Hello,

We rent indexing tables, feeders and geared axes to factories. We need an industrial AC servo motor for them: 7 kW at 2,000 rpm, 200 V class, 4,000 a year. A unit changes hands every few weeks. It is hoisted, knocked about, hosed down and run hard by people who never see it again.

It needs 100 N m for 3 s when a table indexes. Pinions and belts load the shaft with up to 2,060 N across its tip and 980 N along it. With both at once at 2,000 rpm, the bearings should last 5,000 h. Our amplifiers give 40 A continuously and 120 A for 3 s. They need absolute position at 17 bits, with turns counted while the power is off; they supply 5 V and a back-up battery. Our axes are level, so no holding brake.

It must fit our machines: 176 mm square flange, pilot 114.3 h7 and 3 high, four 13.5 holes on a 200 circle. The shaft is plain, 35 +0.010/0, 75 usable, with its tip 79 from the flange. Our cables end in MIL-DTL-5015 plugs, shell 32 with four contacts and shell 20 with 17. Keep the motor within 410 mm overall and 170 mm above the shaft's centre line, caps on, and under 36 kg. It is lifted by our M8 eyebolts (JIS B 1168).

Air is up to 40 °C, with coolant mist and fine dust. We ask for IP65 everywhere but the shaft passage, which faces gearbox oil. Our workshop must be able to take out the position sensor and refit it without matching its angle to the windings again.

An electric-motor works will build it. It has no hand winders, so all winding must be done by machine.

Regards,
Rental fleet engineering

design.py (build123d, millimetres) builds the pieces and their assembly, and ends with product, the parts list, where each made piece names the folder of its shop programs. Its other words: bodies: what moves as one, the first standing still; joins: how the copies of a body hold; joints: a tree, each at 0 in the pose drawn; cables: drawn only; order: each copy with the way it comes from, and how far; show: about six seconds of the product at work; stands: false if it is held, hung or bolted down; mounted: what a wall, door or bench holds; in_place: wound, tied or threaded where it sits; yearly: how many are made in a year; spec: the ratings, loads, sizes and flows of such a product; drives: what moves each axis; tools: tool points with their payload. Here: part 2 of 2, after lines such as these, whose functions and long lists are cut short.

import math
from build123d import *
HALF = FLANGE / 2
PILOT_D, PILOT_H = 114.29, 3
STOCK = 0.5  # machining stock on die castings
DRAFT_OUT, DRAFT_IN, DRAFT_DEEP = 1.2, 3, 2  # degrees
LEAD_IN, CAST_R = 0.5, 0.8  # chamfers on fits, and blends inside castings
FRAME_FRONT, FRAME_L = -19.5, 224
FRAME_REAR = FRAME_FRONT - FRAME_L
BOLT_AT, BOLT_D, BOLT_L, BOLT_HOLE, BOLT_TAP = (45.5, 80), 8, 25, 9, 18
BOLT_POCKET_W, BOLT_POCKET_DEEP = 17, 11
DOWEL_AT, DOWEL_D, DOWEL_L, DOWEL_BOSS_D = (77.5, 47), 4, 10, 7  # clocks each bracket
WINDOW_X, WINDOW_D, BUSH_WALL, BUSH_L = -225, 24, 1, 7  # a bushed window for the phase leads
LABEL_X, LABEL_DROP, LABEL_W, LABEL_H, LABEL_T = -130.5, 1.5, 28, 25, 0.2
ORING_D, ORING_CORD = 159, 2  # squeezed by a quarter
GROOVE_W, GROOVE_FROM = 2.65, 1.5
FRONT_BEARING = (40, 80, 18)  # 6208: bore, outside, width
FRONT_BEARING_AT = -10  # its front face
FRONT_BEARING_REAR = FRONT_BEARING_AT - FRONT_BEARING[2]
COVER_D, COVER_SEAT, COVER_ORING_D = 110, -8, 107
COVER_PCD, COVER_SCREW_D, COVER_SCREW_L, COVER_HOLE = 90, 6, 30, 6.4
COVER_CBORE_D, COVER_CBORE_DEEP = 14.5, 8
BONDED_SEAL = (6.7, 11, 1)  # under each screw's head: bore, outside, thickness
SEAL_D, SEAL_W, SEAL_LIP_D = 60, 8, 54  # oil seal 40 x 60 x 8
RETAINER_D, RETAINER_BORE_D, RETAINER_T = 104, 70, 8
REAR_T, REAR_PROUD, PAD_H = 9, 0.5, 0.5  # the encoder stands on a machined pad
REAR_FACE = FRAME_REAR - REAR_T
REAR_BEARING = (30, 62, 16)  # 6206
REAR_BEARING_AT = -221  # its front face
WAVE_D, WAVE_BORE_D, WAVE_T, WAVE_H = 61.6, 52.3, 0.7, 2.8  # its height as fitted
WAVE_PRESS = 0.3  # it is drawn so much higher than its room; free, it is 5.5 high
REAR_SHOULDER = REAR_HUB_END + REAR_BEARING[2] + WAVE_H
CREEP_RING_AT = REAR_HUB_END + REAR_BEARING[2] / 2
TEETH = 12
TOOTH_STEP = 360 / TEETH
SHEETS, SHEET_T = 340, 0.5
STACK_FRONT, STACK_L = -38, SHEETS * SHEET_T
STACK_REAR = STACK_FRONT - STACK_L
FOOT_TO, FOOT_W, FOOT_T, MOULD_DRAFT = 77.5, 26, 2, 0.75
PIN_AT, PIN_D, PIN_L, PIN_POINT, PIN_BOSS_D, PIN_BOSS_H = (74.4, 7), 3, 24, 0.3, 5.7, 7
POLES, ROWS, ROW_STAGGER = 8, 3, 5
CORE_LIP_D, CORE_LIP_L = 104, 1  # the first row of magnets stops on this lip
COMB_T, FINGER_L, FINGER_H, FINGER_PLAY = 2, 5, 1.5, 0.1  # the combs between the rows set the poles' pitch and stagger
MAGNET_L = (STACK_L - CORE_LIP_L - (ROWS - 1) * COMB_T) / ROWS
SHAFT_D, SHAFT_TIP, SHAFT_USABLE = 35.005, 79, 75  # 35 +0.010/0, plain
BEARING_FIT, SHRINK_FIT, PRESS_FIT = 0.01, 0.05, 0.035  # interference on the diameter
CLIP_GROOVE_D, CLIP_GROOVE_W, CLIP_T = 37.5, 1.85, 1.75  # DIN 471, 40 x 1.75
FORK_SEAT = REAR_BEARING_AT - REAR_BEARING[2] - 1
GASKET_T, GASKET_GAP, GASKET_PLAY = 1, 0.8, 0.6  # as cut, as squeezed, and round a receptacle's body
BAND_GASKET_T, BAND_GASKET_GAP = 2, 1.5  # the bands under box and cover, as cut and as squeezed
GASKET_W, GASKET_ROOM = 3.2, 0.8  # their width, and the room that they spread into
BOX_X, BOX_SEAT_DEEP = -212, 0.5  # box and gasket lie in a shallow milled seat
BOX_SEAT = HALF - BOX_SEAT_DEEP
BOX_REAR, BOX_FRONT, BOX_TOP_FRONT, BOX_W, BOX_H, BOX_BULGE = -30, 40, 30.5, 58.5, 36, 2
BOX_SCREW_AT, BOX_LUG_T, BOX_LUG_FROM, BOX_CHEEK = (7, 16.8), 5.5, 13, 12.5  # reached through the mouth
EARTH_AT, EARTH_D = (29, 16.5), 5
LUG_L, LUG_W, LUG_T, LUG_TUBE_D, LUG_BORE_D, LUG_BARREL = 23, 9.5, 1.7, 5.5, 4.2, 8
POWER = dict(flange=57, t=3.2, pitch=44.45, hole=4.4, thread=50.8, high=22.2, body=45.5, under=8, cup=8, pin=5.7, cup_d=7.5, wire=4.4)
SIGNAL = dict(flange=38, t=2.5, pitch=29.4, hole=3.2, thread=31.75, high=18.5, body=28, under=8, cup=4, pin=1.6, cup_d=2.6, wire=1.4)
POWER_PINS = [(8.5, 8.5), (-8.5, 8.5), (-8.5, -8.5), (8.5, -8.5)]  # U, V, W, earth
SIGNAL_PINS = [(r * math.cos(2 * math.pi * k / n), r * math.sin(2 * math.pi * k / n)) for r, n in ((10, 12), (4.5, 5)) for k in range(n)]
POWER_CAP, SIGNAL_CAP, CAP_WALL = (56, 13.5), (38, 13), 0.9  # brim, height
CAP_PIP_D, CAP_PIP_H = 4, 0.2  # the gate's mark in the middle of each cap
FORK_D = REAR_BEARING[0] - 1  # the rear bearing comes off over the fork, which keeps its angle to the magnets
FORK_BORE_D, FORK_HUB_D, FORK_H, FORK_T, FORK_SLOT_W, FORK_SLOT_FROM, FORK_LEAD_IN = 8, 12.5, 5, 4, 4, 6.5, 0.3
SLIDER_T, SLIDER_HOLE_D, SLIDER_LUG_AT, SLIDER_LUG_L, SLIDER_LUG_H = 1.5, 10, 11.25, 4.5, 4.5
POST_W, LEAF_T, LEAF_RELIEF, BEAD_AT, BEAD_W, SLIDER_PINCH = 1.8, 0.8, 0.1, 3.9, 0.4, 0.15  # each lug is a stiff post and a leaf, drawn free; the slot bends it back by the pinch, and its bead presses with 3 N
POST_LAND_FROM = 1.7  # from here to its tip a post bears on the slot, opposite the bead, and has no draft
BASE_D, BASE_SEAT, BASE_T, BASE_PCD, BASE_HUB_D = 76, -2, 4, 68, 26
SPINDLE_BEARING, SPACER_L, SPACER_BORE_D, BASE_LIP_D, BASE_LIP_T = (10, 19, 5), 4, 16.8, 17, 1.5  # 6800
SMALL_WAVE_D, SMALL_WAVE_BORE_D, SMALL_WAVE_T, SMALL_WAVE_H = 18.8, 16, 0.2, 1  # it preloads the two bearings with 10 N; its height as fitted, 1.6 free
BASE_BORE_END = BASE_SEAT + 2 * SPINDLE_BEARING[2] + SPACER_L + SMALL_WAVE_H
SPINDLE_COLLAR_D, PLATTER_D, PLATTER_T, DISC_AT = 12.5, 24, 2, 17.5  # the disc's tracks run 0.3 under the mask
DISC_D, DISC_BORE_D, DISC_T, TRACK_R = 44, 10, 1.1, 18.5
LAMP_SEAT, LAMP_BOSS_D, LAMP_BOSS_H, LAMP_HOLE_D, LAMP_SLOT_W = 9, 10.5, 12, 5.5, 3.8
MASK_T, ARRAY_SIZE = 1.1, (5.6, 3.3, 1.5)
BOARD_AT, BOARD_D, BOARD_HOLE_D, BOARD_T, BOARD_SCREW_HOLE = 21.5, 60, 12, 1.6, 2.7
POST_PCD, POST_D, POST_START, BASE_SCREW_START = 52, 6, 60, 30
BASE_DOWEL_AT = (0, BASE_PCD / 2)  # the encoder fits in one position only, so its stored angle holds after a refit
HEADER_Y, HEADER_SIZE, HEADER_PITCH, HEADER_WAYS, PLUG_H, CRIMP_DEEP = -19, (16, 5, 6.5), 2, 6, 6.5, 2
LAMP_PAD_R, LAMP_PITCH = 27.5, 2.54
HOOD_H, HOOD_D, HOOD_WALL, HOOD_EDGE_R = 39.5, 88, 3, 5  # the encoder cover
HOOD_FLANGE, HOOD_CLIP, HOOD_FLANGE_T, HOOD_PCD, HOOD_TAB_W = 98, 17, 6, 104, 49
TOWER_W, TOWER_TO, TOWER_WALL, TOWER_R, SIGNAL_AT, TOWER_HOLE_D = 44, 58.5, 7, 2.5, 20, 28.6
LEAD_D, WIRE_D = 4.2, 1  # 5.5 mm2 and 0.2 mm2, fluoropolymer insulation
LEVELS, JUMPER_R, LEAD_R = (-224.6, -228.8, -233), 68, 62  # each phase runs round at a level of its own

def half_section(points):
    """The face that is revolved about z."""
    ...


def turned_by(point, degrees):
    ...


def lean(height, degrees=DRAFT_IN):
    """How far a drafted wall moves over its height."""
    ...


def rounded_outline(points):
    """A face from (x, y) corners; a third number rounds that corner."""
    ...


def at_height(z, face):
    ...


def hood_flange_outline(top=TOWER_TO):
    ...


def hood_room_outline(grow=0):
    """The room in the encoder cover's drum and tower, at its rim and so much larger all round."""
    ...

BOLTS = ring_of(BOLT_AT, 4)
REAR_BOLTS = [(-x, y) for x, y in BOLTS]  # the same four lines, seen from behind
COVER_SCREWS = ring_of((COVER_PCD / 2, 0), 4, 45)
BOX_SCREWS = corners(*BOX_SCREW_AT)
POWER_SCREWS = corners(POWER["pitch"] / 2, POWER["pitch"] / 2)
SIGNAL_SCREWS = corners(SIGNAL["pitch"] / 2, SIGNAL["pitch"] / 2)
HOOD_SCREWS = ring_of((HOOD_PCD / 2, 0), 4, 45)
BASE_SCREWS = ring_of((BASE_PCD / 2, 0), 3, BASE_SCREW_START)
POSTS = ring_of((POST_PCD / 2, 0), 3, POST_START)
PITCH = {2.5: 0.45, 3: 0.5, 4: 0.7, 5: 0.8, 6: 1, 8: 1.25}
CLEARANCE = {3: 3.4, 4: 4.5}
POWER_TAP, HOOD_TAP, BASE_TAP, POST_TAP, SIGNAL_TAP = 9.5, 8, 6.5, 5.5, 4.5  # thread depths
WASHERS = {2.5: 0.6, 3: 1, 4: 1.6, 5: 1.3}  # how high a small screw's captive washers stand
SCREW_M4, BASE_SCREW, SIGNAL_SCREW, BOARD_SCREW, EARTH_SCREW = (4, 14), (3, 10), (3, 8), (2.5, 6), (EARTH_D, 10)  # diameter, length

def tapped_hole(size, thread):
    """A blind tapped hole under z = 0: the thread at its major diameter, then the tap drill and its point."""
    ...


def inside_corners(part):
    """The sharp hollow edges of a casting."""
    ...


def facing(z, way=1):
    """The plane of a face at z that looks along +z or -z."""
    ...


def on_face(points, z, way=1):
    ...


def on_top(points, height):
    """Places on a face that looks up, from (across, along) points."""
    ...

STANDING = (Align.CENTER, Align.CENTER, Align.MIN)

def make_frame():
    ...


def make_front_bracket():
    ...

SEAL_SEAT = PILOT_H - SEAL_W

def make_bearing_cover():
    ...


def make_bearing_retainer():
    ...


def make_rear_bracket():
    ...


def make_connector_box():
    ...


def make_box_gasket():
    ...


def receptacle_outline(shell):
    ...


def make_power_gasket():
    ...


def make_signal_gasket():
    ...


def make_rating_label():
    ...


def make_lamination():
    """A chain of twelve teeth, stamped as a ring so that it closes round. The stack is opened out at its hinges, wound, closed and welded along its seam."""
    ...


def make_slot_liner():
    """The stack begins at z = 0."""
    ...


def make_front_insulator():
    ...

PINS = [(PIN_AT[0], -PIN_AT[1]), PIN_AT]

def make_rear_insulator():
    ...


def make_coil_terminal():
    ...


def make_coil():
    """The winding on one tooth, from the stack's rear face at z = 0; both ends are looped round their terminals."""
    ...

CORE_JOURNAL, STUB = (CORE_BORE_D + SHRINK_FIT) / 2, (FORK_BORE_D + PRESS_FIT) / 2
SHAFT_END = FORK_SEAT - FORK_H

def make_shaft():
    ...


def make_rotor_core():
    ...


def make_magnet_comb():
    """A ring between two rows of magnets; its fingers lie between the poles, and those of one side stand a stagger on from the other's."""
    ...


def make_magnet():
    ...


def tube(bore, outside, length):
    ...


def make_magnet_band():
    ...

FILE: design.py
# ---------------------------------------------------------------- encoder

def make_coupling_fork():
    """One half of the Oldham coupling: a slotted disc, so that the lugs can go nowhere but into the slots. Its face at z = 0 is toward the slider."""
    with BuildPart() as fork:
        with BuildSketch() as disc:
            Circle(FORK_D / 2)
            with PolarLocations(FORK_D / 2, 2):
                SlotOverall(FORK_D - 2 * FORK_SLOT_FROM, FORK_SLOT_W, mode=Mode.SUBTRACT)
            fillet(disc.vertices().filter_by(lambda v: abs(v.X) > FORK_D / 2 - 1), 0.5)
        extrude(amount=FORK_T)
        Cylinder(FORK_HUB_D / 2, FORK_H, align=STANDING)
        with Locations((0, 0, FORK_H)):
            CounterSinkHole(FORK_BORE_D / 2, FORK_BORE_D / 2 + FORK_LEAD_IN, counter_sink_angle=90)
    return fork.part


def make_coupling_slider():
    """Both leaves of a side push the same way, so both posts lie on one flank of their slots and carry the drive in either direction without backlash."""
    flank, top, slope = FORK_SLOT_W / 2, SLIDER_LUG_H, lean(SLIDER_LUG_H, MOULD_DRAFT)
    back, bead = LEAF_RELIEF - flank, -flank - SLIDER_PINCH
    post = [(flank + lean(POST_LAND_FROM, MOULD_DRAFT), 0), (flank, POST_LAND_FROM), (flank, top, FORK_LEAD_IN), (flank - POST_W + slope, top), (flank - POST_W, 0)]
    leaf = [(back + LEAF_T, 0), (back + LEAF_T - slope, top), (bead + BEAD_W, top), (bead, BEAD_AT + BEAD_W / 2), (bead, BEAD_AT - BEAD_W / 2), (back, BEAD_AT - 3 * BEAD_W), (back, 0)]
    with BuildPart() as lug:
        for profile in (post, leaf):
            extrude(half_section(profile), SLIDER_LUG_L / 2, both=True)
        with BuildSketch(Plane.YZ):
            Trapezoid(SLIDER_LUG_L, top, 90 - MOULD_DRAFT, align=(Align.CENTER, Align.MIN))
        extrude(amount=FORK_SLOT_W, both=True, mode=Mode.INTERSECT)
    with BuildPart() as slider:
        Cylinder(FORK_D / 2, SLIDER_T)
        Hole(SLIDER_HOLE_D / 2)
        for side in (facing(SLIDER_T / 2), facing(-SLIDER_T / 2, -1).rotated((0, 0, 90))):
            with Locations([side.location * Pos(0, y) for y in (-SLIDER_LUG_AT, SLIDER_LUG_AT)]):
                add(lug.part)
    return slider.part


def encoder_base_casting():
    """As it leaves the die, which parts at its front face."""
    front, floor, hub, bore = BASE_SEAT - STOCK, BASE_SEAT + BASE_T, BASE_BORE_END + BASE_LIP_T, SPINDLE_BEARING[1] / 2 - STOCK
    with BuildPart() as casting:
        revolve(half_section([(bore + 0.2, front), (BASE_D / 2 + STOCK + 0.2, front), (BASE_D / 2 + STOCK, floor), (BASE_HUB_D / 2 + lean(hub - floor), floor, 1), (BASE_HUB_D / 2, hub),
                              (bore - 1.2, hub), (bore - 1.05, BASE_BORE_END - STOCK), (bore - 0.5, BASE_BORE_END - STOCK)]), Axis.Z)
        with Locations(on_face(POSTS, floor)):
            Cone(POST_D / 2 + lean(BOARD_AT - floor, 1.5), POST_D / 2, BOARD_AT + STOCK - floor, align=STANDING)
        with BuildSketch(facing(LAMP_BOSS_H, -1)):
            with Locations((TRACK_R - 1.5, 0)):
                SlotOverall(LAMP_BOSS_D + 3, LAMP_BOSS_D)
        extrude(amount=LAMP_BOSS_H - floor, taper=-2)
        with BuildSketch(Plane.XY.offset(floor)):  # the lamp's leads leave by this slot
            with Locations((TRACK_R + 4, 0)):
                SlotCenterToCenter(8, LAMP_SLOT_W)
        extrude(amount=LAMP_BOSS_H, taper=-DRAFT_IN, mode=Mode.SUBTRACT)
    return casting.part


BASE_BORE = [(BASE_D / 2 - 0.03, BASE_SEAT + BASE_T + 1), (BASE_D / 2 - 0.03, BASE_SEAT, LEAD_IN), (SPINDLE_BEARING[1] / 2 + 0.01, BASE_SEAT, 0.3), (SPINDLE_BEARING[1] / 2 + 0.01, BASE_BORE_END),
             (BASE_LIP_D / 2, BASE_BORE_END), (BASE_LIP_D / 2, BOARD_AT)]


def make_encoder_base():
    with BuildPart() as base:
        add(encoder_base_casting())
        revolve(half_section([*BASE_BORE, (BASE_D / 2 - 0.03, BOARD_AT)]), Axis.Z, mode=Mode.INTERSECT)
        with Locations(BASE_SCREWS):
            Hole(CLEARANCE[3] / 2)
        with Locations(BASE_DOWEL_AT):
            Hole((DOWEL_D + 0.1) / 2)
        with Locations(on_face(POSTS, BOARD_AT)):
            add(tapped_hole(2.5, POST_TAP), mode=Mode.SUBTRACT)
        with Locations((TRACK_R, 0, LAMP_SEAT)):
            Cylinder(LAMP_HOLE_D / 2, LAMP_BOSS_H, align=STANDING, mode=Mode.SUBTRACT)
    return base.part


SPINDLE_JOURNAL = (SPINDLE_BEARING[0] - BEARING_FIT) / 2  # g5: the rings slide on without force and are bonded; the fork is pressed against the journal's end
SPINDLE_PROFILE = [(0, BASE_SEAT - FORK_H), (STUB, BASE_SEAT - FORK_H, 0.4), (STUB, BASE_SEAT), (SPINDLE_JOURNAL, BASE_SEAT, 0.2), (SPINDLE_JOURNAL, BASE_BORE_END),
                   (SPINDLE_COLLAR_D / 2, BASE_BORE_END), (SPINDLE_COLLAR_D / 2, DISC_AT - PLATTER_T), (PLATTER_D / 2, DISC_AT - PLATTER_T, 0.3), (PLATTER_D / 2, DISC_AT),
                   (DISC_BORE_D / 2 - 0.03, DISC_AT), (DISC_BORE_D / 2 - 0.03, DISC_AT + 2, 0.3), (0, DISC_AT + 2)]


def make_encoder_spindle():
    with BuildPart() as spindle:
        revolve(half_section(SPINDLE_PROFILE), Axis.Z)
    return spindle.part


SPACER_D = SPINDLE_BEARING[1] - 0.1


def make_bearing_spacer():
    return tube(SPACER_BORE_D, SPACER_D, SPACER_L)


def make_encoder_board():
    with BuildPart() as board:
        with BuildSketch():
            Circle(BOARD_D / 2)
            Circle(BOARD_HOLE_D / 2, mode=Mode.SUBTRACT)
            with Locations(POSTS):
                Circle(BOARD_SCREW_HOLE / 2, mode=Mode.SUBTRACT)
        extrude(amount=BOARD_T)
    return board.part


def hood_body(wall, foot, top, draft):
    """The encoder cover's drum and the tower for its receptacle, so far inside its skin."""
    r, high = HOOD_D / 2 - wall, HOOD_H - wall
    with BuildPart(mode=Mode.PRIVATE) as hood:
        with Locations((0, 0, foot)):
            Cone(r, r - lean(high - foot, draft), high - foot, align=STANDING)
        fillet(hood.edges().group_by(Axis.Z)[-1], HOOD_EDGE_R - wall)
        with BuildSketch(Plane.XY.offset(foot)):
            RectangleRounded(TOWER_W - 2 * wall, top, TOWER_R, align=(Align.CENTER, Align.MIN))
        extrude(amount=high - foot, taper=draft)
    return hood.part


def encoder_cover_casting():
    """As it leaves the die, which parts at its rim."""
    rim, top = -STOCK, TOWER_TO + STOCK + lean(HOOD_H, 1)
    with BuildPart() as casting:
        add(hood_body(0, rim, top - 0.3, 1))
        fillet(inside_corners(casting.part), CAST_R)
        extrude(at_height(rim, rounded_outline(hood_flange_outline(top))), HOOD_FLANGE_T + STOCK, taper=2.2)
        add(hood_body(HOOD_WALL, rim, TOWER_TO - TOWER_WALL, 1.6), mode=Mode.SUBTRACT)
    return casting.part


HOOD_RECESS = rounded_outline(hood_room_outline(GASKET_W + GASKET_ROOM))


def make_encoder_cover():
    with BuildPart() as cover:
        add(encoder_cover_casting())
        split(bisect_by=Plane.XY, keep=Keep.TOP)
        extrude(HOOD_RECESS, BAND_GASKET_GAP, mode=Mode.SUBTRACT)  # for the gasket; the rim round it stands on the bracket
        split(bisect_by=Plane.XZ.offset(-TOWER_TO), keep=Keep.TOP)
        with Locations(HOOD_SCREWS):
            Hole(CLEARANCE[4] / 2)
        with Locations(on_top([(0, SIGNAL_AT)], TOWER_TO)):
            Hole(TOWER_HOLE_D / 2, TOWER_WALL + 4)
        with Locations(on_top([(x, SIGNAL_AT + z) for x, z in SIGNAL_SCREWS], TOWER_TO)):
            add(tapped_hole(3, SIGNAL_TAP), mode=Mode.SUBTRACT)
    return cover.part


def make_cover_gasket():
    with BuildPart() as gasket:
        with BuildSketch():
            add(rounded_outline(hood_room_outline(GASKET_W)))
            add(rounded_outline(hood_room_outline()), mode=Mode.SUBTRACT)
        extrude(amount=BAND_GASKET_T)
    return gasket.part


# ---------------------------------------------------------------- bought parts

def socket_screw(d, length):  # ISO 4762
    head, key = {6: (10, 5), 8: (13, 6)}[d]
    with BuildPart() as screw:
        revolve(half_section([(0, -length), (d / 2, -length, 0.6), (d / 2, 0), (head / 2, 0), (head / 2, d, d / 12), (0, d)]), Axis.Z)
        with BuildSketch(Plane.XY.offset(d)):
            RegularPolygon(key / 2, 6, major_radius=False)
        extrude(amount=-0.55 * d, mode=Mode.SUBTRACT)
    return screw.part


def sems_screw(d, length):
    """A cross-recessed pan head screw with captive washers, which bear on z = 0; its length counts from under the head."""
    head, high, washer = {2.5: (4.5, 1.7, 5), 3: (5.5, 2, 6), 4: (6.8, 2.6, 8), 5: (9, 3.3, 9.4)}[d]
    under = WASHERS[d]
    with BuildPart() as screw:
        revolve(half_section([(0, under - length), (d / 2, under - length, d / 10), (d / 2, 0), (washer / 2, 0), (washer / 2, under / 2), (head / 2 - 0.2, under / 2), (head / 2 - 0.2, under),
                              (head / 2, under), (head / 2, under + high), (0, under + high)]), Axis.Z)
        fillet(screw.edges().group_by(Axis.Z)[-1], 0.65 * high)
        with BuildSketch(Plane.XY.offset(under + high)):
            Rectangle(d, d / 4)
            Rectangle(d / 4, d)
        extrude(amount=-0.6 * high, mode=Mode.SUBTRACT)
    return screw.part


def make_lock_washer():  # DIN 7980, M8
    with BuildPart() as washer:
        add(tube(8.2, 12.7, 2))
        with Locations(Location((6, 0, 1), (30, 0, 0))):
            Box(6, 0.35, 8, mode=Mode.SUBTRACT)
    return washer.part


def make_dowel():
    with BuildPart() as pin:
        revolve(half_section([(0, 0), (DOWEL_D / 2, 0, 0.3), (DOWEL_D / 2, DOWEL_L, 0.3), (0, DOWEL_L)]), Axis.Z)
    return pin.part


def make_lead_bush():
    bore, outside = WINDOW_D / 2 - BUSH_WALL, WINDOW_D / 2 - 0.05
    with BuildPart() as bush:
        revolve(half_section([(bore, -BUSH_L, 0.3), (outside, -BUSH_L, 0.3), (outside, 0), (WINDOW_D / 2 + BUSH_WALL, 0), (WINDOW_D / 2 + BUSH_WALL, BUSH_WALL), (bore, BUSH_WALL, LEAD_IN)]), Axis.Z)
    return bush.part


def ball_track(bore, outside, width, play=0):
    """The room that a bearing's balls sweep."""
    return Solid.make_torus((bore + outside) / 4, 0.145 * (outside - bore) + play, Plane.XY.offset(width / 2))


def inner_ring(bore, outside, width):
    land, edge = (bore + 0.32 * (outside - bore)) / 2, min(outside / 60, 1)
    with BuildPart() as ring:
        revolve(half_section([(bore / 2, 0, edge), (land, 0), (land, width), (bore / 2, width, edge)]), Axis.Z)
        add(ball_track(bore, outside, width, 0.02), mode=Mode.SUBTRACT)
    return ring.part


def outer_ring(bore, outside, width):
    """With the balls and both shields, which lie a little under its faces."""
    land, rim, edge = (bore + 0.32 * (outside - bore)) / 2 + 0.05, (outside - 0.25 * (outside - bore)) / 2, min(outside / 60, 1)
    with BuildPart() as ring:
        revolve(half_section([(land, 0.3), (rim, 0.3), (rim, 0), (outside / 2, 0, edge), (outside / 2, width, edge), (rim, width), (rim, width - 0.3), (land, width - 0.3)]), Axis.Z)
        add(ball_track(bore, outside, width))
    return ring.part


def make_oil_seal():
    r, room = FRONT_BEARING[0] / 2, (SEAL_D - FRONT_BEARING[0]) / 2
    case = [(0.93, 0), (1, 0.1), (1, 0.9), (0.93, 1), (0.76, 1), (0.72, 0.95), (0.72, 0.28)]
    lip = [(0.3, 0.28), (0.25, 0.42), (0.3, 0.56), (0.3, 0.76), (0.36, 0.8), (0.36, 0.88), (0.3, 0.95), (0.23, 0.95), (0, 0.72), (0.205, 0.28), (0.22, 0)]
    with BuildPart() as seal:
        revolve(half_section([(r + a * room, b * SEAL_W) for a, b in case] + [(r + a * SEAL_W, b * SEAL_W) for a, b in lip]), Axis.Z)
        with Locations((0, 0, 0.66 * SEAL_W)):
            Torus(r + 0.34 * SEAL_W, 0.07 * SEAL_W)  # garter spring
    return seal.part


def o_ring(bore):
    with BuildPart() as ring:
        Torus((bore + ORING_CORD) / 2, ORING_CORD / 2)
    return ring.part


def wave_washer(bore, outside, thick, high):
    wave = (high + WAVE_PRESS - thick) / 2
    rims = [Edge.make_spline([(*turned_by((d / 2, 0), a), wave + wave * math.cos(math.radians(3 * a))) for a in range(0, 360, 10)], periodic=True) for d in (bore, outside)]
    with BuildPart() as washer:
        extrude(Face.make_surface_from_curves(*rims), amount=thick, dir=(0, 0, 1))
    return washer.part


def make_circlip():
    inner, wide, lug, gap = CLIP_GROOVE_D / 2, 4.4, 6, 5.6
    with BuildPart() as ring:
        with BuildSketch():
            with Locations((0, 0.2 * wide)):
                Circle(inner + 0.8 * wide)
            with Locations((0, -0.6 * inner)):
                Rectangle(gap + 10, inner, align=(Align.CENTER, Align.MAX))
            Circle(inner + lug, mode=Mode.INTERSECT)
            Circle(inner, mode=Mode.SUBTRACT)
            Rectangle(gap, 2 * inner, align=(Align.CENTER, Align.MAX), mode=Mode.SUBTRACT)
            with Locations([turned_by((0, -inner - 3.5), a) for a in (-14, 14)]):
                Circle(1.25, mode=Mode.SUBTRACT)
        extrude(amount=CLIP_T)
    return ring.part


def receptacle(shell, pins):
    """The flange lies on z = 0; the shell with its key and pins stands above, the solder cups hang below."""
    top, thread, floor = shell["t"] + shell["high"], shell["thread"] / 2, shell["t"] + 0.25 * shell["high"]
    neck = top - 0.72 * shell["high"]
    with BuildPart() as socket:
        extrude(rounded_outline(receptacle_outline(shell)), shell["t"])
        revolve(half_section([(0, -shell["under"]), (shell["body"] / 2, -shell["under"], LEAD_IN), (shell["body"] / 2, 0), (thread - 0.7, 0), (thread - 0.7, neck - 0.7), (thread, neck),
                              (thread, top, 0.6), (shell["body"] / 2 - 0.5, top), (shell["body"] / 2 - 0.5, floor), (0, floor)]), Axis.Z)
        with Locations((shell["body"] / 2 - 1, 0, floor)):
            Box(2, 2, top - floor - 1, align=STANDING)
        with Locations(on_face(pins, floor)):
            Cylinder(shell["pin"] / 2, 0.6 * shell["high"], align=STANDING)
        with Locations(on_face(pins, -shell["under"], -1)):
            Cylinder(shell["cup_d"] / 2, shell["cup"], align=STANDING)
        with Locations(on_face(pins, -shell["under"] - shell["cup"], -1)):
            Hole(shell["wire"] / 2, shell["cup"] / 2)
        with GridLocations(shell["pitch"], shell["pitch"], 2, 2):
            Hole(shell["hole"] / 2)
    return socket.part


def dust_cap(shell, size):
    """The underside of its top lies on z = 0."""
    (brim, high), grip = size, shell["thread"] / 2 - 0.03
    with BuildPart() as cap:
        revolve(half_section([(0, 0), (grip, 0), (grip, CAP_WALL - high, 0.3), (grip + CAP_WALL, CAP_WALL - high), (grip + CAP_WALL, 0), (brim / 2, 0), (brim / 2, CAP_WALL, 0.3), (0, CAP_WALL)]), Axis.Z)
        Cylinder(CAP_PIP_D / 2, CAP_WALL + CAP_PIP_H, align=STANDING)
    return cap.part


def make_earth_lug():
    end = LUG_L - LUG_W / 2
    with BuildPart() as lug:
        with BuildSketch():
            Circle(LUG_W / 2)
            Rectangle(LUG_W / 2, LUG_W, align=(Align.MIN, Align.CENTER))
            Circle(EARTH_D / 2 + 0.15, mode=Mode.SUBTRACT)
        extrude(amount=LUG_T)
        with BuildSketch(Plane.YZ.offset(LUG_W / 2)):
            RectangleRounded(LUG_W, LUG_T, 0.3, align=(Align.CENTER, Align.MIN))
        with BuildSketch(Plane.YZ.offset(end - LUG_BARREL)):
            RectangleRounded(LUG_TUBE_D, LUG_TUBE_D, 2.4, align=(Align.CENTER, Align.MIN))
        loft()
        extrude(lug.faces().sort_by(Axis.X)[-1], LUG_BARREL)
        with Locations(Plane.YZ.offset(end)):
            with Locations((0, LUG_TUBE_D / 2)):
                Hole(LUG_BORE_D / 2, LUG_BARREL / 2)
    return lug.part


def make_lamp():  # TO-46 can with a collimating lens
    with BuildPart() as lamp:
        Cylinder(2.7, 0.3, align=STANDING)
        Cylinder(2.35, 5.5, align=STANDING)
        fillet(lamp.edges().group_by(Axis.Z)[-1], 1.5)
        with BuildSketch():
            with GridLocations(0, LAMP_PITCH, 1, 2):
                Rectangle(0.5, 0.5)
        extrude(amount=-4)
    return lamp.part


def make_code_disc():
    with BuildPart() as disc:
        revolve(half_section([(DISC_BORE_D / 2, 0, 0.3), (DISC_D / 2, 0), (DISC_D / 2, DISC_T), (DISC_BORE_D / 2, DISC_T)]), Axis.Z)
    return disc.part


def block(length, width, height):
    with BuildPart() as part:
        Box(length, width, height, align=STANDING)
    return part.part


def make_header():
    length, width, height = HEADER_SIZE
    with BuildPart() as header:
        Box(length, width, height, align=STANDING)
        with BuildSketch(Plane.XY.offset(height)):
            Rectangle(length - 1.2, width - 1.2)
            with Locations((0, width / 2)):
                Rectangle(length / 2, 2)  # keyway
        extrude(amount=1.5 - height, mode=Mode.SUBTRACT)
    return header.part


WAYS = [HEADER_PITCH * (k - (HEADER_WAYS - 1) / 2) for k in range(HEADER_WAYS)]


def make_plug():
    length, width, _ = HEADER_SIZE
    with BuildPart() as plug:
        with BuildSketch():
            Rectangle(length - 1.17, width - 1.17)
            with Locations((0, width / 2 - 0.5)):
                Rectangle(length / 2 - 0.2, 1)  # key
        extrude(amount=PLUG_H)
        with Locations([(x, 0, PLUG_H) for x in WAYS]):
            Hole(WIRE_D / 2 + 0.15, CRIMP_DEEP)
    return plug.part


# ---------------------------------------------------------------- places

def forward(x, angle=0):
    """On the axis at station x, with z toward the shaft's tip and y up."""
    return Location(Plane((x, 0, HALF), x_dir=(0, 1, 0), z_dir=(1, 0, 0))) * Rot(0, 0, angle)


def rearward(x, angle=0):
    """On the axis at station x, with z toward the encoder and y up."""
    return Location(Plane((x, 0, HALF), x_dir=(0, -1, 0), z_dir=(-1, 0, 0))) * Rot(0, 0, angle)


def encoder(z, angle=0):
    return rearward(REAR_FACE - z, angle)


def each(place, points):
    return [place * Pos(*p) for p in points]


TOOTH_ANGLES = [TOOTH_STEP * (k + 0.5) for k in range(TEETH)]  # from the top toward +y; a slot lies under the window
TOOTH_PLACES = [rearward(STACK_REAR, 90 + a) for a in TOOTH_ANGLES]
SHEET_PLACES = [forward(STACK_FRONT - SHEET_T * (k + 1), TOOTH_STEP / 2) for k in range(SHEETS)]
ROW_PITCH = MAGNET_L + COMB_T
MAGNETS = [(STACK_REAR + CORE_LIP_L + row * ROW_PITCH, 360 * k / POLES + ROW_STAGGER * (row - 1)) for row in range(ROWS) for k in range(POLES)]
COMBS = [(STACK_REAR + CORE_LIP_L + MAGNET_L + row * ROW_PITCH, ROW_STAGGER * (row - 0.5)) for row in range(ROWS - 1)]
BOX_PLACE = Pos(BOX_X, 0, HALF + BOX_SEAT)
POWER_PLACE = BOX_PLACE * Pos(0, 0, BOX_H + GASKET_GAP)
SIGNAL_PLACE = Pos(REAR_FACE - SIGNAL_AT, 0, HALF + TOWER_TO + GASKET_GAP)
EARTH_PLACE = BOX_PLACE * Pos(*EARTH_AT) * Rot(0, 0, -90)
SQUEEZE, BAND_SQUEEZE = (GASKET_T - GASKET_GAP) / 2, (BAND_GASKET_T - BAND_GASKET_GAP) / 2
GROOVE_MIDDLE = GROOVE_FROM + GROOVE_W / 2
SPINDLE_BEARINGS = (BASE_SEAT, BASE_BORE_END - SPINDLE_BEARING[2])
SLIDER_AT = (FORK_SEAT - FORK_H + REAR_FACE - BASE_SEAT + FORK_H) / 2
PLUG_PLACE = encoder(BOARD_AT + BOARD_T + 1.5) * Pos(0, HEADER_Y)

if __name__ == "__main__":
    lamination, liner, coil, terminal, magnet, fork = make_lamination(), make_slot_liner(), make_coil(), make_coil_terminal(), make_magnet(), make_coupling_fork()
    comb, front_insulator, rear_insulator, spigot_ring, dowel = make_magnet_comb(), make_front_insulator(), make_rear_insulator(), o_ring(ORING_D), make_dowel()
    bolt, lock_washer, cover_screw, bonded_seal = socket_screw(BOLT_D, BOLT_L), make_lock_washer(), socket_screw(COVER_SCREW_D, COVER_SCREW_L), tube(*BONDED_SEAL)
    screw_m4, base_screw, signal_screw, board_screw = (sems_screw(*size) for size in (SCREW_M4, BASE_SCREW, SIGNAL_SCREW, BOARD_SCREW))
    small_inner, small_outer = inner_ring(*SPINDLE_BEARING), outer_ring(*SPINDLE_BEARING)
    bolt_places = each(forward(-BOLT_POCKET_DEEP), BOLTS) + each(encoder(-PAD_H), REAR_BOLTS)
    cover_places = each(forward(PILOT_H - COVER_CBORE_DEEP), COVER_SCREWS)
    m4_places = each(BOX_PLACE * Pos(0, 0, BOX_LUG_T), BOX_SCREWS) + each(POWER_PLACE * Pos(0, 0, POWER["t"]), POWER_SCREWS) + each(encoder(HOOD_FLANGE_T), HOOD_SCREWS)
    assembly = Compound(children=[
        forward(0) * make_frame(),  # Frame-1
        forward(0) * make_front_bracket(),  # Front bracket-1
        forward(0) * make_bearing_cover(),  # Bearing cover-1
        forward(FRONT_BEARING_REAR - RETAINER_T) * make_bearing_retainer(),  # Bearing retainer-1
        encoder(0) * make_rear_bracket(),  # Rear bracket-1
        *[forward(x) * spigot_ring for x in (FRAME_FRONT - GROOVE_MIDDLE, FRAME_REAR + GROOVE_MIDDLE)],  # O-ring
        forward(COVER_SEAT + GROOVE_MIDDLE) * o_ring(COVER_ORING_D),  # Cover O-ring-1
        *[forward(x - DOWEL_L / 2) * Pos(*DOWEL_AT) * dowel for x in (FRAME_FRONT, FRAME_REAR)],  # Dowel
        encoder(BASE_SEAT - DOWEL_L / 2) * Pos(*BASE_DOWEL_AT) * dowel,  # Dowel-3
        *[place * lock_washer for place in bolt_places],  # Lock washer
        *[place * Pos(0, 0, 2) * bolt for place in bolt_places],  # Bracket bolt
        *[place * bonded_seal for place in cover_places],  # Bonded seal
        *[place * Pos(0, 0, BONDED_SEAL[2]) * cover_screw for place in cover_places],  # Cover screw
        forward(SEAL_SEAT) * make_oil_seal(),  # Oil seal-1
        Location(Plane((LABEL_X, -HALF, HALF - LABEL_DROP), x_dir=(1, 0, 0), z_dir=(0, -1, 0))) * make_rating_label(),  # Rating label-1
        *[place * lamination for place in SHEET_PLACES],  # Lamination
        Pos(WINDOW_X, 0, HALF + BOX_SEAT) * make_lead_bush(),  # Lead bush-1
        *[place * liner for a in TOOTH_ANGLES for place in (forward(STACK_REAR, 90 - a), rearward(STACK_FRONT, 90 + a))],  # Slot liner
        *[forward(STACK_FRONT, 90 - a) * front_insulator for a in TOOTH_ANGLES],  # Front insulator
        *[place * rear_insulator for place in TOOTH_PLACES],  # Rear insulator
        *[place * Pos(*pin, FOOT_T) * terminal for place in TOOTH_PLACES for pin in PINS],  # Coil terminal
        *[place * coil for place in TOOTH_PLACES],  # Coil
        forward(0) * make_shaft(),  # Shaft-1
        forward(STACK_FRONT - STACK_L / 2) * make_rotor_core(),  # Rotor core-1
        *[forward(x, angle) * magnet for x, angle in MAGNETS],  # Magnet
        *[forward(x, angle) * comb for x, angle in COMBS],  # Magnet comb
        forward(STACK_REAR) * make_magnet_band(),  # Magnet band-1
        forward(FRONT_BEARING_REAR) * inner_ring(*FRONT_BEARING),  # Front bearing inner ring-1
        forward(FRONT_BEARING_REAR) * outer_ring(*FRONT_BEARING),  # Front bearing outer ring-1
        forward(FRONT_BEARING_AT) * make_circlip(),  # Circlip-1
        rearward(REAR_BEARING_AT) * inner_ring(*REAR_BEARING),  # Rear bearing inner ring-1
        rearward(REAR_BEARING_AT) * outer_ring(*REAR_BEARING),  # Rear bearing outer ring-1
        encoder(REAR_SHOULDER - WAVE_H - WAVE_PRESS / 2) * wave_washer(WAVE_BORE_D, WAVE_D - 0.4, WAVE_T, WAVE_H),  # Wave washer-1
        encoder(CREEP_RING_AT) * o_ring(REAR_BEARING[1]),  # Bearing O-ring-1
        BOX_PLACE * Pos(0, 0, -BAND_SQUEEZE) * make_box_gasket(),  # Box gasket-1
        BOX_PLACE * make_connector_box(),  # Connector box-1
        EARTH_PLACE * make_earth_lug(),  # Earth lug-1
        EARTH_PLACE * Pos(0, 0, LUG_T) * sems_screw(*EARTH_SCREW),  # Earth screw-1
        BOX_PLACE * Pos(0, 0, BOX_H - SQUEEZE) * make_power_gasket(),  # Power gasket-1
        POWER_PLACE * receptacle(POWER, POWER_PINS),  # Power receptacle-1
        POWER_PLACE * Pos(0, 0, POWER["t"] + POWER["high"]) * dust_cap(POWER, POWER_CAP),  # Power cap-1
        forward(SHAFT_END) * fork,  # Coupling fork-1
        rearward(SLIDER_AT) * make_coupling_slider(),  # Coupling slider-1
        encoder(BASE_SEAT - FORK_H, 90) * fork,  # Coupling fork-2
        encoder(0) * make_encoder_base(),  # Encoder base-1
        *[encoder(z) * small_inner for z in SPINDLE_BEARINGS],  # Encoder bearing inner ring
        *[encoder(z) * small_outer for z in SPINDLE_BEARINGS],  # Encoder bearing outer ring
        encoder(SPINDLE_BEARINGS[1] - SPACER_L) * make_bearing_spacer(),  # Bearing spacer-1

        encoder(BASE_SEAT + SPINDLE_BEARING[2] - WAVE_PRESS / 2) * wave_washer(SMALL_WAVE_BORE_D, SMALL_WAVE_D, SMALL_WAVE_T, SMALL_WAVE_H),  # Encoder wave washer-1
        encoder(0) * make_encoder_spindle(),  # Encoder spindle-1
        encoder(DISC_AT) * make_code_disc(),  # Code disc-1
        encoder(LAMP_SEAT) * Pos(TRACK_R, 0) * make_lamp(),  # Infrared LED-1
        encoder(BOARD_AT - ARRAY_SIZE[2] - MASK_T) * Pos(TRACK_R, 0) * block(*ARRAY_SIZE[:2], MASK_T),  # Index mask-1
        encoder(BOARD_AT - ARRAY_SIZE[2]) * Pos(TRACK_R, 0) * block(*ARRAY_SIZE),  # Photodiode array-1
        encoder(BOARD_AT) * make_encoder_board(),  # Encoder board-1
        encoder(BOARD_AT + BOARD_T) * Pos(0, HEADER_Y) * make_header(),  # Board header-1
        PLUG_PLACE * make_plug(),  # Board plug-1
        *[place * board_screw for place in each(encoder(BOARD_AT + BOARD_T), POSTS)],  # Board screw
        encoder(-BAND_SQUEEZE) * make_cover_gasket(),  # Cover gasket-1
        encoder(0) * make_encoder_cover(),  # Encoder cover-1
        SIGNAL_PLACE * Pos(0, 0, -GASKET_GAP - SQUEEZE) * make_signal_gasket(),  # Signal gasket-1
        SIGNAL_PLACE * receptacle(SIGNAL, SIGNAL_PINS),  # Signal receptacle-1
        SIGNAL_PLACE * Pos(0, 0, SIGNAL["t"] + SIGNAL["high"]) * dust_cap(SIGNAL, SIGNAL_CAP),  # Signal cap-1
        *[place * screw_m4 for place in m4_places],  # Screw M4
        *[place * base_screw for place in each(encoder(BASE_SEAT + BASE_T), BASE_SCREWS)],  # Base screw
        *[place * signal_screw for place in each(SIGNAL_PLACE * Pos(0, 0, SIGNAL["t"]), SIGNAL_SCREWS)],  # Signal screw
    ])


# ---------------------------------------------------------------- wiring

PIN_R, PIN_ANGLE = math.hypot(*PIN_AT), math.degrees(math.atan2(PIN_AT[1], PIN_AT[0]))
UP = (0, 0, 1)


def round_stator(x, radius, angle, inward=0, way=1):
    """A point behind the coils, at an angle from the top, heading round the stator and so many degrees inward."""
    a, heading = math.radians(angle), math.radians(angle + way * inward)
    return ["stator", [x, radius * math.sin(a), HALF + radius * math.cos(a)], [0, way * math.cos(heading), -way * math.sin(heading)]]


def at(place, point, heading):
    return ["stator", list((place * Pos(*point)).position), list((place * Pos(*point) * Pos(*heading)).position - (place * Pos(*point)).position)]


def jumper(level, start, end):
    """A sleeved link from one terminal to another, inside the terminals that lie between."""
    steps = round((end - start) / 15)
    between = [round_stator(level, JUMPER_R, start + (end - start) * k / steps) for k in range(1, steps)]
    return [round_stator(level, PIN_R - 1, start + 1, 35), *between, round_stator(level, PIN_R - 1, end - 1, -35)]


def star_link(start):
    """Joins the last terminals of two phases on neighbouring teeth, inside the tie post that stands between them."""
    return [round_stator(LEVELS[0], PIN_R - 1, start + 1, 50), round_stator(LEVELS[0], LEAD_R + 2, start + 17), round_stator(LEVELS[0], PIN_R - 1, start + TOOTH_STEP - 0.5, -70)]


def into_cup(k):
    return at(POWER_PLACE, (*POWER_PINS[k], -POWER["under"] - POWER["cup"] / 2), UP)


def phase_lead(k):
    """From a phase's first terminal through the window to its solder cup. It has no slack, lies outside the rotor's radius, and is laced to the posts that it passes."""
    level, start, axis = LEVELS[k], TOOTH_ANGLES[k] - PIN_ANGLE, Pos(LEVELS[k], 0, HALF)
    return [[round_stator(level, PIN_R, start - 0.8, -55, -1), at(axis, (3.2, 6, 86), (0.5, -0.15, 0.85)), at(axis, (13, 6.5, 95.5), (0.75, 0.14, 0.65))],
            [round_stator(level, PIN_R - 1, start - 1, 45, -1), round_stator(level, LEAD_R + 3, start - 21, 0, -1), at(axis, (0, 1.5, 73), (0, -0.5, 0.87)), at(axis, (1.8, 0.5, 88), (0.25, 0.35, 0.9))],
            [round_stator(level, PIN_R - 1, start - 1, 45, -1), round_stator(level, LEAD_R + 3, start - 21, 0, -1), round_stator(level, LEAD_R + 3, 17, 0, -1),
             at(axis, (0, 1, 69), (0, -0.7, 0.7)), at(axis, (2, -4.5, 85), (0.3, -0.12, 0.95))]][k] + [into_cup(k)]


def earth_lead():
    """From the lug in an upright loop across the front of the box to its solder cup. The loop lets the receptacle be lifted out and laid aside, and makes this the last lead to be strained."""
    return [at(EARTH_PLACE, (LUG_L - LUG_W / 2 - LUG_BARREL / 2, 0, LUG_TUBE_D / 2), (1, 0, 0)), at(EARTH_PLACE, (LUG_L - LUG_W / 2, 0, LUG_TUBE_D / 2), (1, 0, 0)),
            at(BOX_PLACE, (28.5, -16, 16), (-0.08, 0, 1)), at(BOX_PLACE, (26.5, -2.5, 29.2), (-0.1, 1, 0)), at(BOX_PLACE, (26, 3.5, 29.2), (-0.05, 1, 0)), at(BOX_PLACE, (24.5, 16.8, 16), (-0.2, 0, -1)),
            at(BOX_PLACE, (17, 4, 3.4), (-0.52, -0.85, 0)), into_cup(3)]


def signal_wire(x, pin):
    """From the board's plug, in a bow across the back of the board, to a cup of the encoder receptacle. The bow lets the cover be lifted off."""
    over = encoder(HOOD_H - HOOD_WALL - 1.7)
    return [at(PLUG_PLACE, (x, 0, PLUG_H - CRIMP_DEEP), UP), at(PLUG_PLACE, (x, 0, PLUG_H), UP), at(over, (x, HEADER_Y + 5, 0), (0, 1, 0)), at(over, (x + 17, 4, 0), (0, 1, 0)), at(over, (x, 24, 0), (0, 1, 0)),
            at(SIGNAL_PLACE, (*pin, -SIGNAL["under"] - SIGNAL["cup"] - 2), UP), at(SIGNAL_PLACE, (*pin, -SIGNAL["under"] - SIGNAL["cup"] / 2), UP)]


def lamp_wire(y):
    low = LAMP_SEAT - 3.8
    return [at(encoder(low), (TRACK_R + 0.3, y, 0), (1, 0, 0)), at(encoder(low), (LAMP_PAD_R - 4, y, 0), (1, 0, 0)), at(encoder(low + 4), (LAMP_PAD_R, y, 0), UP), at(encoder(BOARD_AT), (LAMP_PAD_R, y, 0), UP)]


PHASE_COLOURS = ("red plastic", "white plastic", "blue plastic")
USED_PINS = sorted(sorted(SIGNAL_PINS)[:HEADER_WAYS], key=lambda p: -p[1])
WIRE_COLOURS = ("red plastic", "black plastic", "orange plastic", "blue plastic", "white plastic", "green plastic")


def copies(name, count, first=1):
    return [f"{name}-{k}" for k in range(first, first + count)]


def put(names, way, travel):
    return {"put": [names] if isinstance(names, str) else names, "from": list(way), "travel": travel}


def male(d, length):
    return [{"male": True, "d": d, "pitch": PITCH[d], "from": [0, 0, 0], "to": [0, 0, WASHERS[d] - length]}]


def made(folder, material, finish):
    return {"folder": folder, "material": material, "finish": finish}


def bought(name, material, finish, grams, **more):
    return {"bought": name, "material": material, "finish": finish, "grams": grams, **more}


FRONT, REAR = (1, 0, 0), (-1, 0, 0)
BLACK = "#2c2e33 paint"
STACK = copies("Lamination", SHEETS)
ROTOR = ["Shaft-1", "Rotor core-1", *copies("Magnet", len(MAGNETS)), *copies("Magnet comb", len(COMBS)), "Magnet band-1", "Front bearing inner ring-1", "Rear bearing inner ring-1", "Circlip-1",
         *copies("Coupling fork", 2), "Coupling slider-1", "Encoder spindle-1", *copies("Encoder bearing inner ring", 2), "Code disc-1"]
BEARING_6208, BEARING_6206 = "deep groove ball bearing 6208-2Z, 40 x 80 x 18, 32.5 kN", "deep groove ball bearing 6206-2Z, 30 x 62 x 16, 20.3 kN"

product = {
    "name": "Industrial AC servo motor, 7 kW, 2000 rpm, 176 flange",
    "yearly": 4000,
    "pieces": {
        "Frame": made("frame", "aluminium 6063-T6", BLACK),
        "Front bracket": {**made("front_bracket", "aluminium A380", "aluminium"), "inside": BLACK},  # the machined face stays bright; its outer edges are painted like its pockets
        "Bearing cover": made("bearing_cover", "aluminium 6061-T6", "aluminium"),
        "Bearing retainer": made("bearing_retainer", "mild steel S235", "zinc steel"),
        "Rear bracket": made("rear_bracket", "aluminium A380", BLACK),
        "Connector box": made("connector_box", "aluminium A380", BLACK),
        "Box gasket": made("box_gasket", "rubber NBR", "black rubber"),
        "Power gasket": made("power_gasket", "rubber NBR", "black rubber"),
        "Signal gasket": made("signal_gasket", "rubber NBR", "black rubber"),
        "Cover gasket": made("cover_gasket", "rubber NBR", "black rubber"),
        "Rating label": made("rating_label", "PET", "white plastic"),
        "Lamination": made("lamination", "electrical steel M400-50A", "grey steel"),
        "Slot liner": made("slot_liner", "PET", "#efe9d8 plastic"),  # polyester film faced with fleece, class F
        "Front insulator": made("front_insulator", "PPS-GF40", "#e2d3ae plastic"),
        "Rear insulator": made("rear_insulator", "PPS-GF40", "#e2d3ae plastic"),
        "Coil terminal": made("coil_terminal", "copper", "tin"),
        "Shaft": made("shaft", "steel C45", "bright steel"),
        "Rotor core": made("rotor_core", "structural steel S355", "bright steel"),
        "Magnet comb": made("magnet_comb", "PPS-GF40", "#e2d3ae plastic"),
        "Coupling fork": made("coupling_fork", "stainless steel 316", "stainless steel"),
        "Coupling slider": made("coupling_slider", "PEEK", "#d9cdb4 plastic"),  # the sliding grade, with 20% of PTFE
        "Encoder base": made("encoder_base", "aluminium A380", "aluminium"),
        "Encoder spindle": made("encoder_spindle", "stainless steel 303", "stainless steel"),
        "Bearing spacer": made("bearing_spacer", "aluminium 6061-T6", "aluminium"),
        "Encoder board": made("encoder_board", "FR4", "green plastic"),
        "Encoder cover": made("encoder_cover", "aluminium A380", BLACK),
        "Coil": bought("enamelled copper winding wire 1.7 mm, class F: 8 turns of 4 in hand, 35 A", "copper", "copper", 285),
        "Magnet": bought("sintered NdFeB arc magnet N38SH, 4 x 36 x 55, nickel-plated, supplied unmagnetised", "NdFeB", "nickel", 52),
        "Magnet band": bought("epoxy glass-fibre banding tape, wound 0.3 thick", "glass fibre", "#e6dfb4 plastic", 33),
        "Front bearing inner ring": bought(BEARING_6208, "bearing steel 100Cr6", "bright steel", 115),
        "Front bearing outer ring": bought(BEARING_6208, "bearing steel 100Cr6", "bright steel", 255),
        "Rear bearing inner ring": bought(BEARING_6206, "bearing steel 100Cr6", "bright steel", 62),
        "Rear bearing outer ring": bought(BEARING_6206, "bearing steel 100Cr6", "bright steel", 138),
        "Encoder bearing inner ring": {"bought": "BEARING 6800"},
        "Encoder bearing outer ring": {"bought": "BEARING 6800"},
        "Circlip": bought("shaft circlip DIN 471 40 x 1.75, groove 37.5 x 1.85", "spring steel", "blackened steel", 6, flexible=True),
        "Wave washer": bought("wave spring washer for bearing 6206, 61.6 x 52.3 x 0.7, 120 N", "spring steel", "bright steel", 4.6, flexible=True),
        "Encoder wave washer": bought("wave spring washer for bearing 6800, 18.8 x 16 x 0.2, 10 N", "spring steel", "bright steel", 0.1, flexible=True),
        "Oil seal": bought("rotary shaft seal 40 x 60 x 8, type A, nbr", "rubber", "black rubber", 26),
        "O-ring": {"bought": "ORING 159x2", "material": "rubber NBR"},
        "Cover O-ring": {"bought": "ORING 107x2", "material": "rubber NBR"},
        "Bearing O-ring": {"bought": "ORING 62x2", "material": "rubber NBR"},
        "Lead bush": bought("flanged insulating bush for a 24 hole, 22 bore, 7 long", "PA6", "white plastic", 0.7),
        "Dowel": {"bought": "ISO2338 4x10"},
        "Bracket bolt": {"bought": "ISO4762 M8x25", "finish": "blackened steel"},
        "Lock washer": bought("spring lock washer M8, DIN 7980, square section, 8.1 x 12.7 x 2", "spring steel", "blackened steel", 1),
        "Cover screw": {"bought": "ISO4762 M6x30", "finish": "blackened steel"},  # set to 5 N m with thread locker, which has no join here
        "Bonded seal": bought("bonded seal M6, 6.7 x 11 x 1, steel ring with nitrile lip", "steel", "zinc steel", 0.4),
        "Screw M4": bought("cross recess pan head screw M4x14 with captive spring and plain washers", "steel", "blackened steel", 2.3, threads=male(*SCREW_M4)),
        "Base screw": bought("cross recess pan head screw M3x10 with captive spring and plain washers", "steel", "zinc steel", 1, threads=male(*BASE_SCREW)),
        "Signal screw": bought("cross recess pan head screw M3x8 with captive spring and plain washers", "steel", "blackened steel", 0.9, threads=male(*SIGNAL_SCREW)),
        "Board screw": bought("cross recess pan head screw M2.5x6 with captive spring washer", "steel", "zinc steel", 0.5, threads=male(*BOARD_SCREW)),
        "Earth screw": bought("cross recess pan head earthing screw M5x10 with captive toothed washer", "steel", "zinc steel", 3.2, threads=male(*EARTH_SCREW)),
        "Earth lug": bought("bare ring terminal 6 mm2, M5", "copper, tinned", "tin", 2.2),
        "Power receptacle": bought("circular connector MIL-DTL-5015 32-17P, box receptacle, 4 pins, 500 V, 80 A", "aluminium", "#34363a paint", 150),
        "Signal receptacle": bought("circular connector MIL-DTL-5015 20-29P, box receptacle, 17 pins, 13 A", "aluminium", "#34363a paint", 45),
        "Power cap": bought("push-on dust cap for shell size 32", "LDPE", "#dc3a36 plastic", 4),
        "Signal cap": bought("push-on dust cap for shell size 20", "LDPE", "#dc3a36 plastic", 2),
        "Code disc": bought("chrome-on-glass absolute code disc 44 x 10 x 1.1: main track of 512 lines and two nonius tracks, 17 bit", "glass", "clear", 4),
        "Index mask": bought("chrome-on-glass reticle 5.6 x 3.3 x 1.1", "glass", "clear", 0.1),
        "Photodiode array": bought("optical nonius encoder phased photodiode array, 3 x 2 field, with differential amplifiers, reference and light monitor outputs, 3.3 V, 8 mA", "epoxy", "black plastic", 0.2),
        "Infrared LED": bought("collimated encoder LED, TO-46 with lens, beam 4 across and parallel within 3 degrees, 850 nm, 1.5 V, 20 mA, 0.03 W", "glass", "clear", 0.3),
        "Board header": bought("keyed board header socket, 2 mm pitch, 6 pins, 2 A", "PA6", "white plastic", 0.5),
        "Board plug": bought("keyed crimp plug, 2 mm pitch, 6 pins, 2 A", "PA6", "white plastic", 0.4),
    },
    "bodies": {"stator": ["Frame-1"], "rotor": ROTOR},
    "joins": [
        *[[sheet, "Frame-1", "press"] for sheet in STACK],  # the frame is heated to 180 C, which opens it 0.6, and shrunk on
        *[[*pair, "weld"] for pair in zip(STACK, STACK[1:])],  # laser seams along the outer grooves
        ["Lead bush-1", "Frame-1", "glue"],
        *[[f"Coil-{k}", f"{end} insulator-{k}", "linked"] for k in range(1, TEETH + 1) for end in ("Front", "Rear")],  # wound over them
        *[[f"{end} insulator-{k}", sheet, "glue"] for k in range(1, TEETH + 1) for end, sheet in (("Front", STACK[0]), ("Rear", STACK[-1]))],
        *[[f"Slot liner-{k + 1}", f"Coil-{k // 2 + 1}", "glue"] for k in range(2 * TEETH)],
        *[[f"Coil terminal-{k + 1}", f"{other}-{k // 2 + 1}", how] for k in range(2 * TEETH) for other, how in (("Rear insulator", "press"), ("Coil", "solder"))],
        ["Rotor core-1", "Shaft-1", "press"],  # heated and shrunk on
        *[[part, other, "glue"] for other in ("Rotor core-1", "Magnet band-1") for part in copies("Magnet", len(MAGNETS)) + copies("Magnet comb", len(COMBS))],
        ["Front bearing inner ring-1", "Shaft-1", "press"], ["Rear bearing inner ring-1", "Shaft-1", "press"], ["Oil seal-1", "Bearing cover-1", "press"],
        ["Dowel-1", "Frame-1", "press"], ["Dowel-2", "Frame-1", "press"], ["Dowel-3", "Rear bracket-1", "press"],
        ["Coupling fork-1", "Shaft-1", "press"], ["Coupling fork-2", "Encoder spindle-1", "press"],
        # Retaining compound on all four rings; it cures while the wave washer holds the preload
        *[[ring, "Encoder spindle-1", "glue"] for ring in copies("Encoder bearing inner ring", 2)],
        *[[ring, "Encoder base-1", "glue"] for ring in copies("Encoder bearing outer ring", 2)],
        ["Code disc-1", "Encoder spindle-1", "glue"], ["Infrared LED-1", "Encoder base-1", "glue"], ["Index mask-1", "Photodiode array-1", "glue"],
        ["Photodiode array-1", "Encoder board-1", "solder"], ["Board header-1", "Encoder board-1", "solder"], ["Rating label-1", "Frame-1", "glue"],
        # Plug and caps are pushed on and pulled off by hand: the plug has a friction lock, and the caps stretch over the threads
        ["Board plug-1", "Board header-1", "press"], ["Power cap-1", "Power receptacle-1", "press"], ["Signal cap-1", "Signal receptacle-1", "press"],
    ],
    "joints": [{"name": "shaft", "type": "hinge", "on": "stator", "moves": "rotor", "at": [0, 0, HALF], "axis": [1, 0, 0]}],
    "drives": [{"joint": "shaft", "by": ["Coil-1", "Magnet-1"], "rated": 33.4, "peak": 100, "speed": 12000, "brake": False}],
    "tools": [{"on": "Shaft-1", "at": [SHAFT_TIP, 0, HALF], "payload_kg": 210}],
    # Rails, all from the servo amplifier in its own cabinet, which also holds the breaker, the overload trip, the emergency stop, the contactor and the dynamic brake:
    #   U, V, W: 200 V class, 35 A, 105 A for 3 s; power receptacle A, B, C -> 5.5 mm2 leads -> coils 1, 2, 3; four coils in series a phase, in star
    #   earth: power receptacle D -> 5.5 mm2 lead -> lug on its own screw in the frame
    #   5 V, 0.15 A: signal receptacle -> plug -> board; the RS-422 pair carries the position back; the shield goes to the base
    #   battery 3.6 V, 0.06 mA: the same way, to the controller alone, which pulses lamp and array to count turns
    #   lamp: 10 to 20 mA from the board's current sink, by two wires, regulated on the array's monitor. There is no brake and no fan.
    "cables": [
        *[{"d": LEAD_D, "finish": PHASE_COLOURS[k], "through": phase_lead(k)} for k in range(3)],
        *[{"d": LEAD_D, "finish": PHASE_COLOURS[k % 3], "through": jumper(LEVELS[k % 3], TOOTH_ANGLES[k] + PIN_ANGLE, TOOTH_ANGLES[k + 3] - PIN_ANGLE)} for k in range(TEETH - 3)],
        *[{"d": LEAD_D, "finish": "black plastic", "through": star_link(TOOTH_ANGLES[k] + PIN_ANGLE)} for k in (TEETH - 3, TEETH - 2)],
        {"d": LEAD_D, "finish": "green plastic", "through": earth_lead()},
        *[{"d": WIRE_D, "finish": colour, "through": signal_wire(x, pin)} for x, pin, colour in zip(WAYS, USED_PINS, WIRE_COLOURS)],
        *[{"d": WIRE_D, "finish": colour, "through": lamp_wire(y)} for y, colour in zip((LAMP_PITCH / 2, -LAMP_PITCH / 2), WIRE_COLOURS)],
    ],
    "order": [
        {"group": "wound stator", "steps": [
            {"put": STACK[:1]}, *[put(sheet, REAR, 4 * SHEET_T) for sheet in STACK[1:]],
            *[put(copies("Slot liner", 2 * TEETH)[side::2], REAR, STACK_L + 10) for side in (0, 1)], put(copies("Front insulator", TEETH), FRONT, 10), put(copies("Rear insulator", TEETH), REAR, 10),
            put(copies("Coil terminal", 2 * TEETH), REAR, 30), {"put": copies("Coil", TEETH), "in_place": "wound"}]},
        {"group": "sealed cover", "steps": [{"put": ["Bearing cover-1"]}, put("Oil seal-1", FRONT, 15), put("Cover O-ring-1", REAR, 10)]},
        {"group": "drive end", "steps": [
            {"put": ["Shaft-1"]}, put("Rotor core-1", FRONT, 300), *[put(comb, FRONT, 250) for comb in copies("Magnet comb", len(COMBS))],
            *[put(f"Magnet-{k + 1}", (0, *turned_by((1, 0), angle)), 20) for k, (_, angle) in enumerate(MAGNETS)],
            {"put": ["Magnet band-1"], "in_place": "wound"},  # then the rotor is balanced, by drilling into both ends of the core, and only then magnetised
            put("Bearing retainer-1", FRONT, 120), put(["Front bearing inner ring-1", "Front bearing outer ring-1"], FRONT, 115), put("Circlip-1", FRONT, 95),
            put(["Rear bearing inner ring-1", "Rear bearing outer ring-1"], REAR, 30), put("Coupling fork-1", REAR, 10),
            {"group": "front end", "steps": [{"put": ["Front bracket-1"]}, put("O-ring-1", REAR, 15)]}, put("@front end", FRONT, 115),
            put("@sealed cover", FRONT, 95), put(copies("Bonded seal", 4), FRONT, 90), put(copies("Cover screw", 4), FRONT, 120)]},
        {"group": "rear end", "steps": [{"put": ["Rear bracket-1"]}, put("O-ring-2", FRONT, 30), put("Wave washer-1", FRONT, 25), put("Bearing O-ring-1", FRONT, 15), put("Dowel-3", REAR, 10)]},
        {"group": "read head", "steps": [{"put": ["Encoder board-1"]}, put("Photodiode array-1", FRONT, 5), put("Index mask-1", FRONT, 5), put("Board header-1", REAR, 5)]},
        {"group": "encoder", "steps": [
            {"put": ["Encoder base-1"]}, put(["Encoder bearing inner ring-2", "Encoder bearing outer ring-2"], FRONT, 20), put("Bearing spacer-1", FRONT, 15), put("Encoder wave washer-1", FRONT, 10),
            put(["Encoder bearing inner ring-1", "Encoder bearing outer ring-1"], FRONT, 10), put("Infrared LED-1", REAR, 25), put("Encoder spindle-1", REAR, 35),
            put("Coupling fork-2", FRONT, 10),  # the spindle stands on its own end in the press, so no force passes through the balls
            put("Code disc-1", REAR, 10), put("@read head", REAR, 10), put(copies("Board screw", 3), REAR, 15)]},
        {"group": "hood", "steps": [{"put": ["Encoder cover-1"]}, put("Signal gasket-1", UP, 5), put("Signal receptacle-1", UP, 20), put(copies("Signal screw", 4), UP, 35), put("Cover gasket-1", FRONT, 5)]},
        {"put": ["@wound stator"]}, put("Frame-1", REAR, 230),  # the hot frame drops over the stator onto the fixture's stop, with its window over the leads' slot
        put("Lead bush-1", UP, 10), put("Dowel-1", FRONT, 10), put("Dowel-2", REAR, 10),
        put("Earth lug-1", UP, 10), put("Earth screw-1", UP, 15), put("Box gasket-1", UP, 15), put("Connector box-1", UP, 15), put(copies("Screw M4", 4), UP, 50),
        # The receptacle comes with its three phase leads. They are fed through the bush, cut to length, soldered and laced through the open rear end, before the rotor goes in.
        put("Power gasket-1", UP, 5), put("Power receptacle-1", UP, 25), put(copies("Screw M4", 4, 5), UP, 40),
        put("@drive end", FRONT, 240), put(copies("Lock washer", 4), FRONT, 100), put(copies("Bracket bolt", 4), FRONT, 120),
        put("@rear end", REAR, 30), put(copies("Lock washer", 4, 5), REAR, 5), put(copies("Bracket bolt", 4, 5), REAR, 30),
        put("Coupling slider-1", REAR, 30), put("@encoder", REAR, 25), put(copies("Base screw", 3), REAR, 45), put("Board plug-1", REAR, 10),
        put("@hood", REAR, 45), put(copies("Screw M4", 4, 9), REAR, 50),
        put("Rating label-1", (0, -1, 0), 5), put("Power cap-1", UP, 20), put("Signal cap-1", UP, 20),
    ],
    "show": [{"move": {"shaft": 90}, "seconds": 0.7}, {"move": {"shaft": 180}, "seconds": 0.7}, {"move": {"shaft": 1260}, "seconds": 2.3, "steady": True}, {"move": {"shaft": 0}, "seconds": 2.3}],
    "stands": False, "mounted": ["Front bracket-1"],  # in use it is bolted to the machine by its flange
    "spec": {
        "size": [371, 176, 238], "grams": 32000, "volts": 200, "watts": 7000, "ip": 65,
        "mates": [["Front bracket-1", "PCD 200"]],
        "loads": [{"on": "Shaft-1", "newtons": 2060, "way": [0, 0, -1], "at": [SHAFT_TIP, 0, HALF]}, {"on": "Shaft-1", "newtons": 980, "way": [-1, 0, 0], "at": [SHAFT_TIP, 0, HALF]},
                  {"joint": "shaft", "newton_metres": 100}],
    },
}
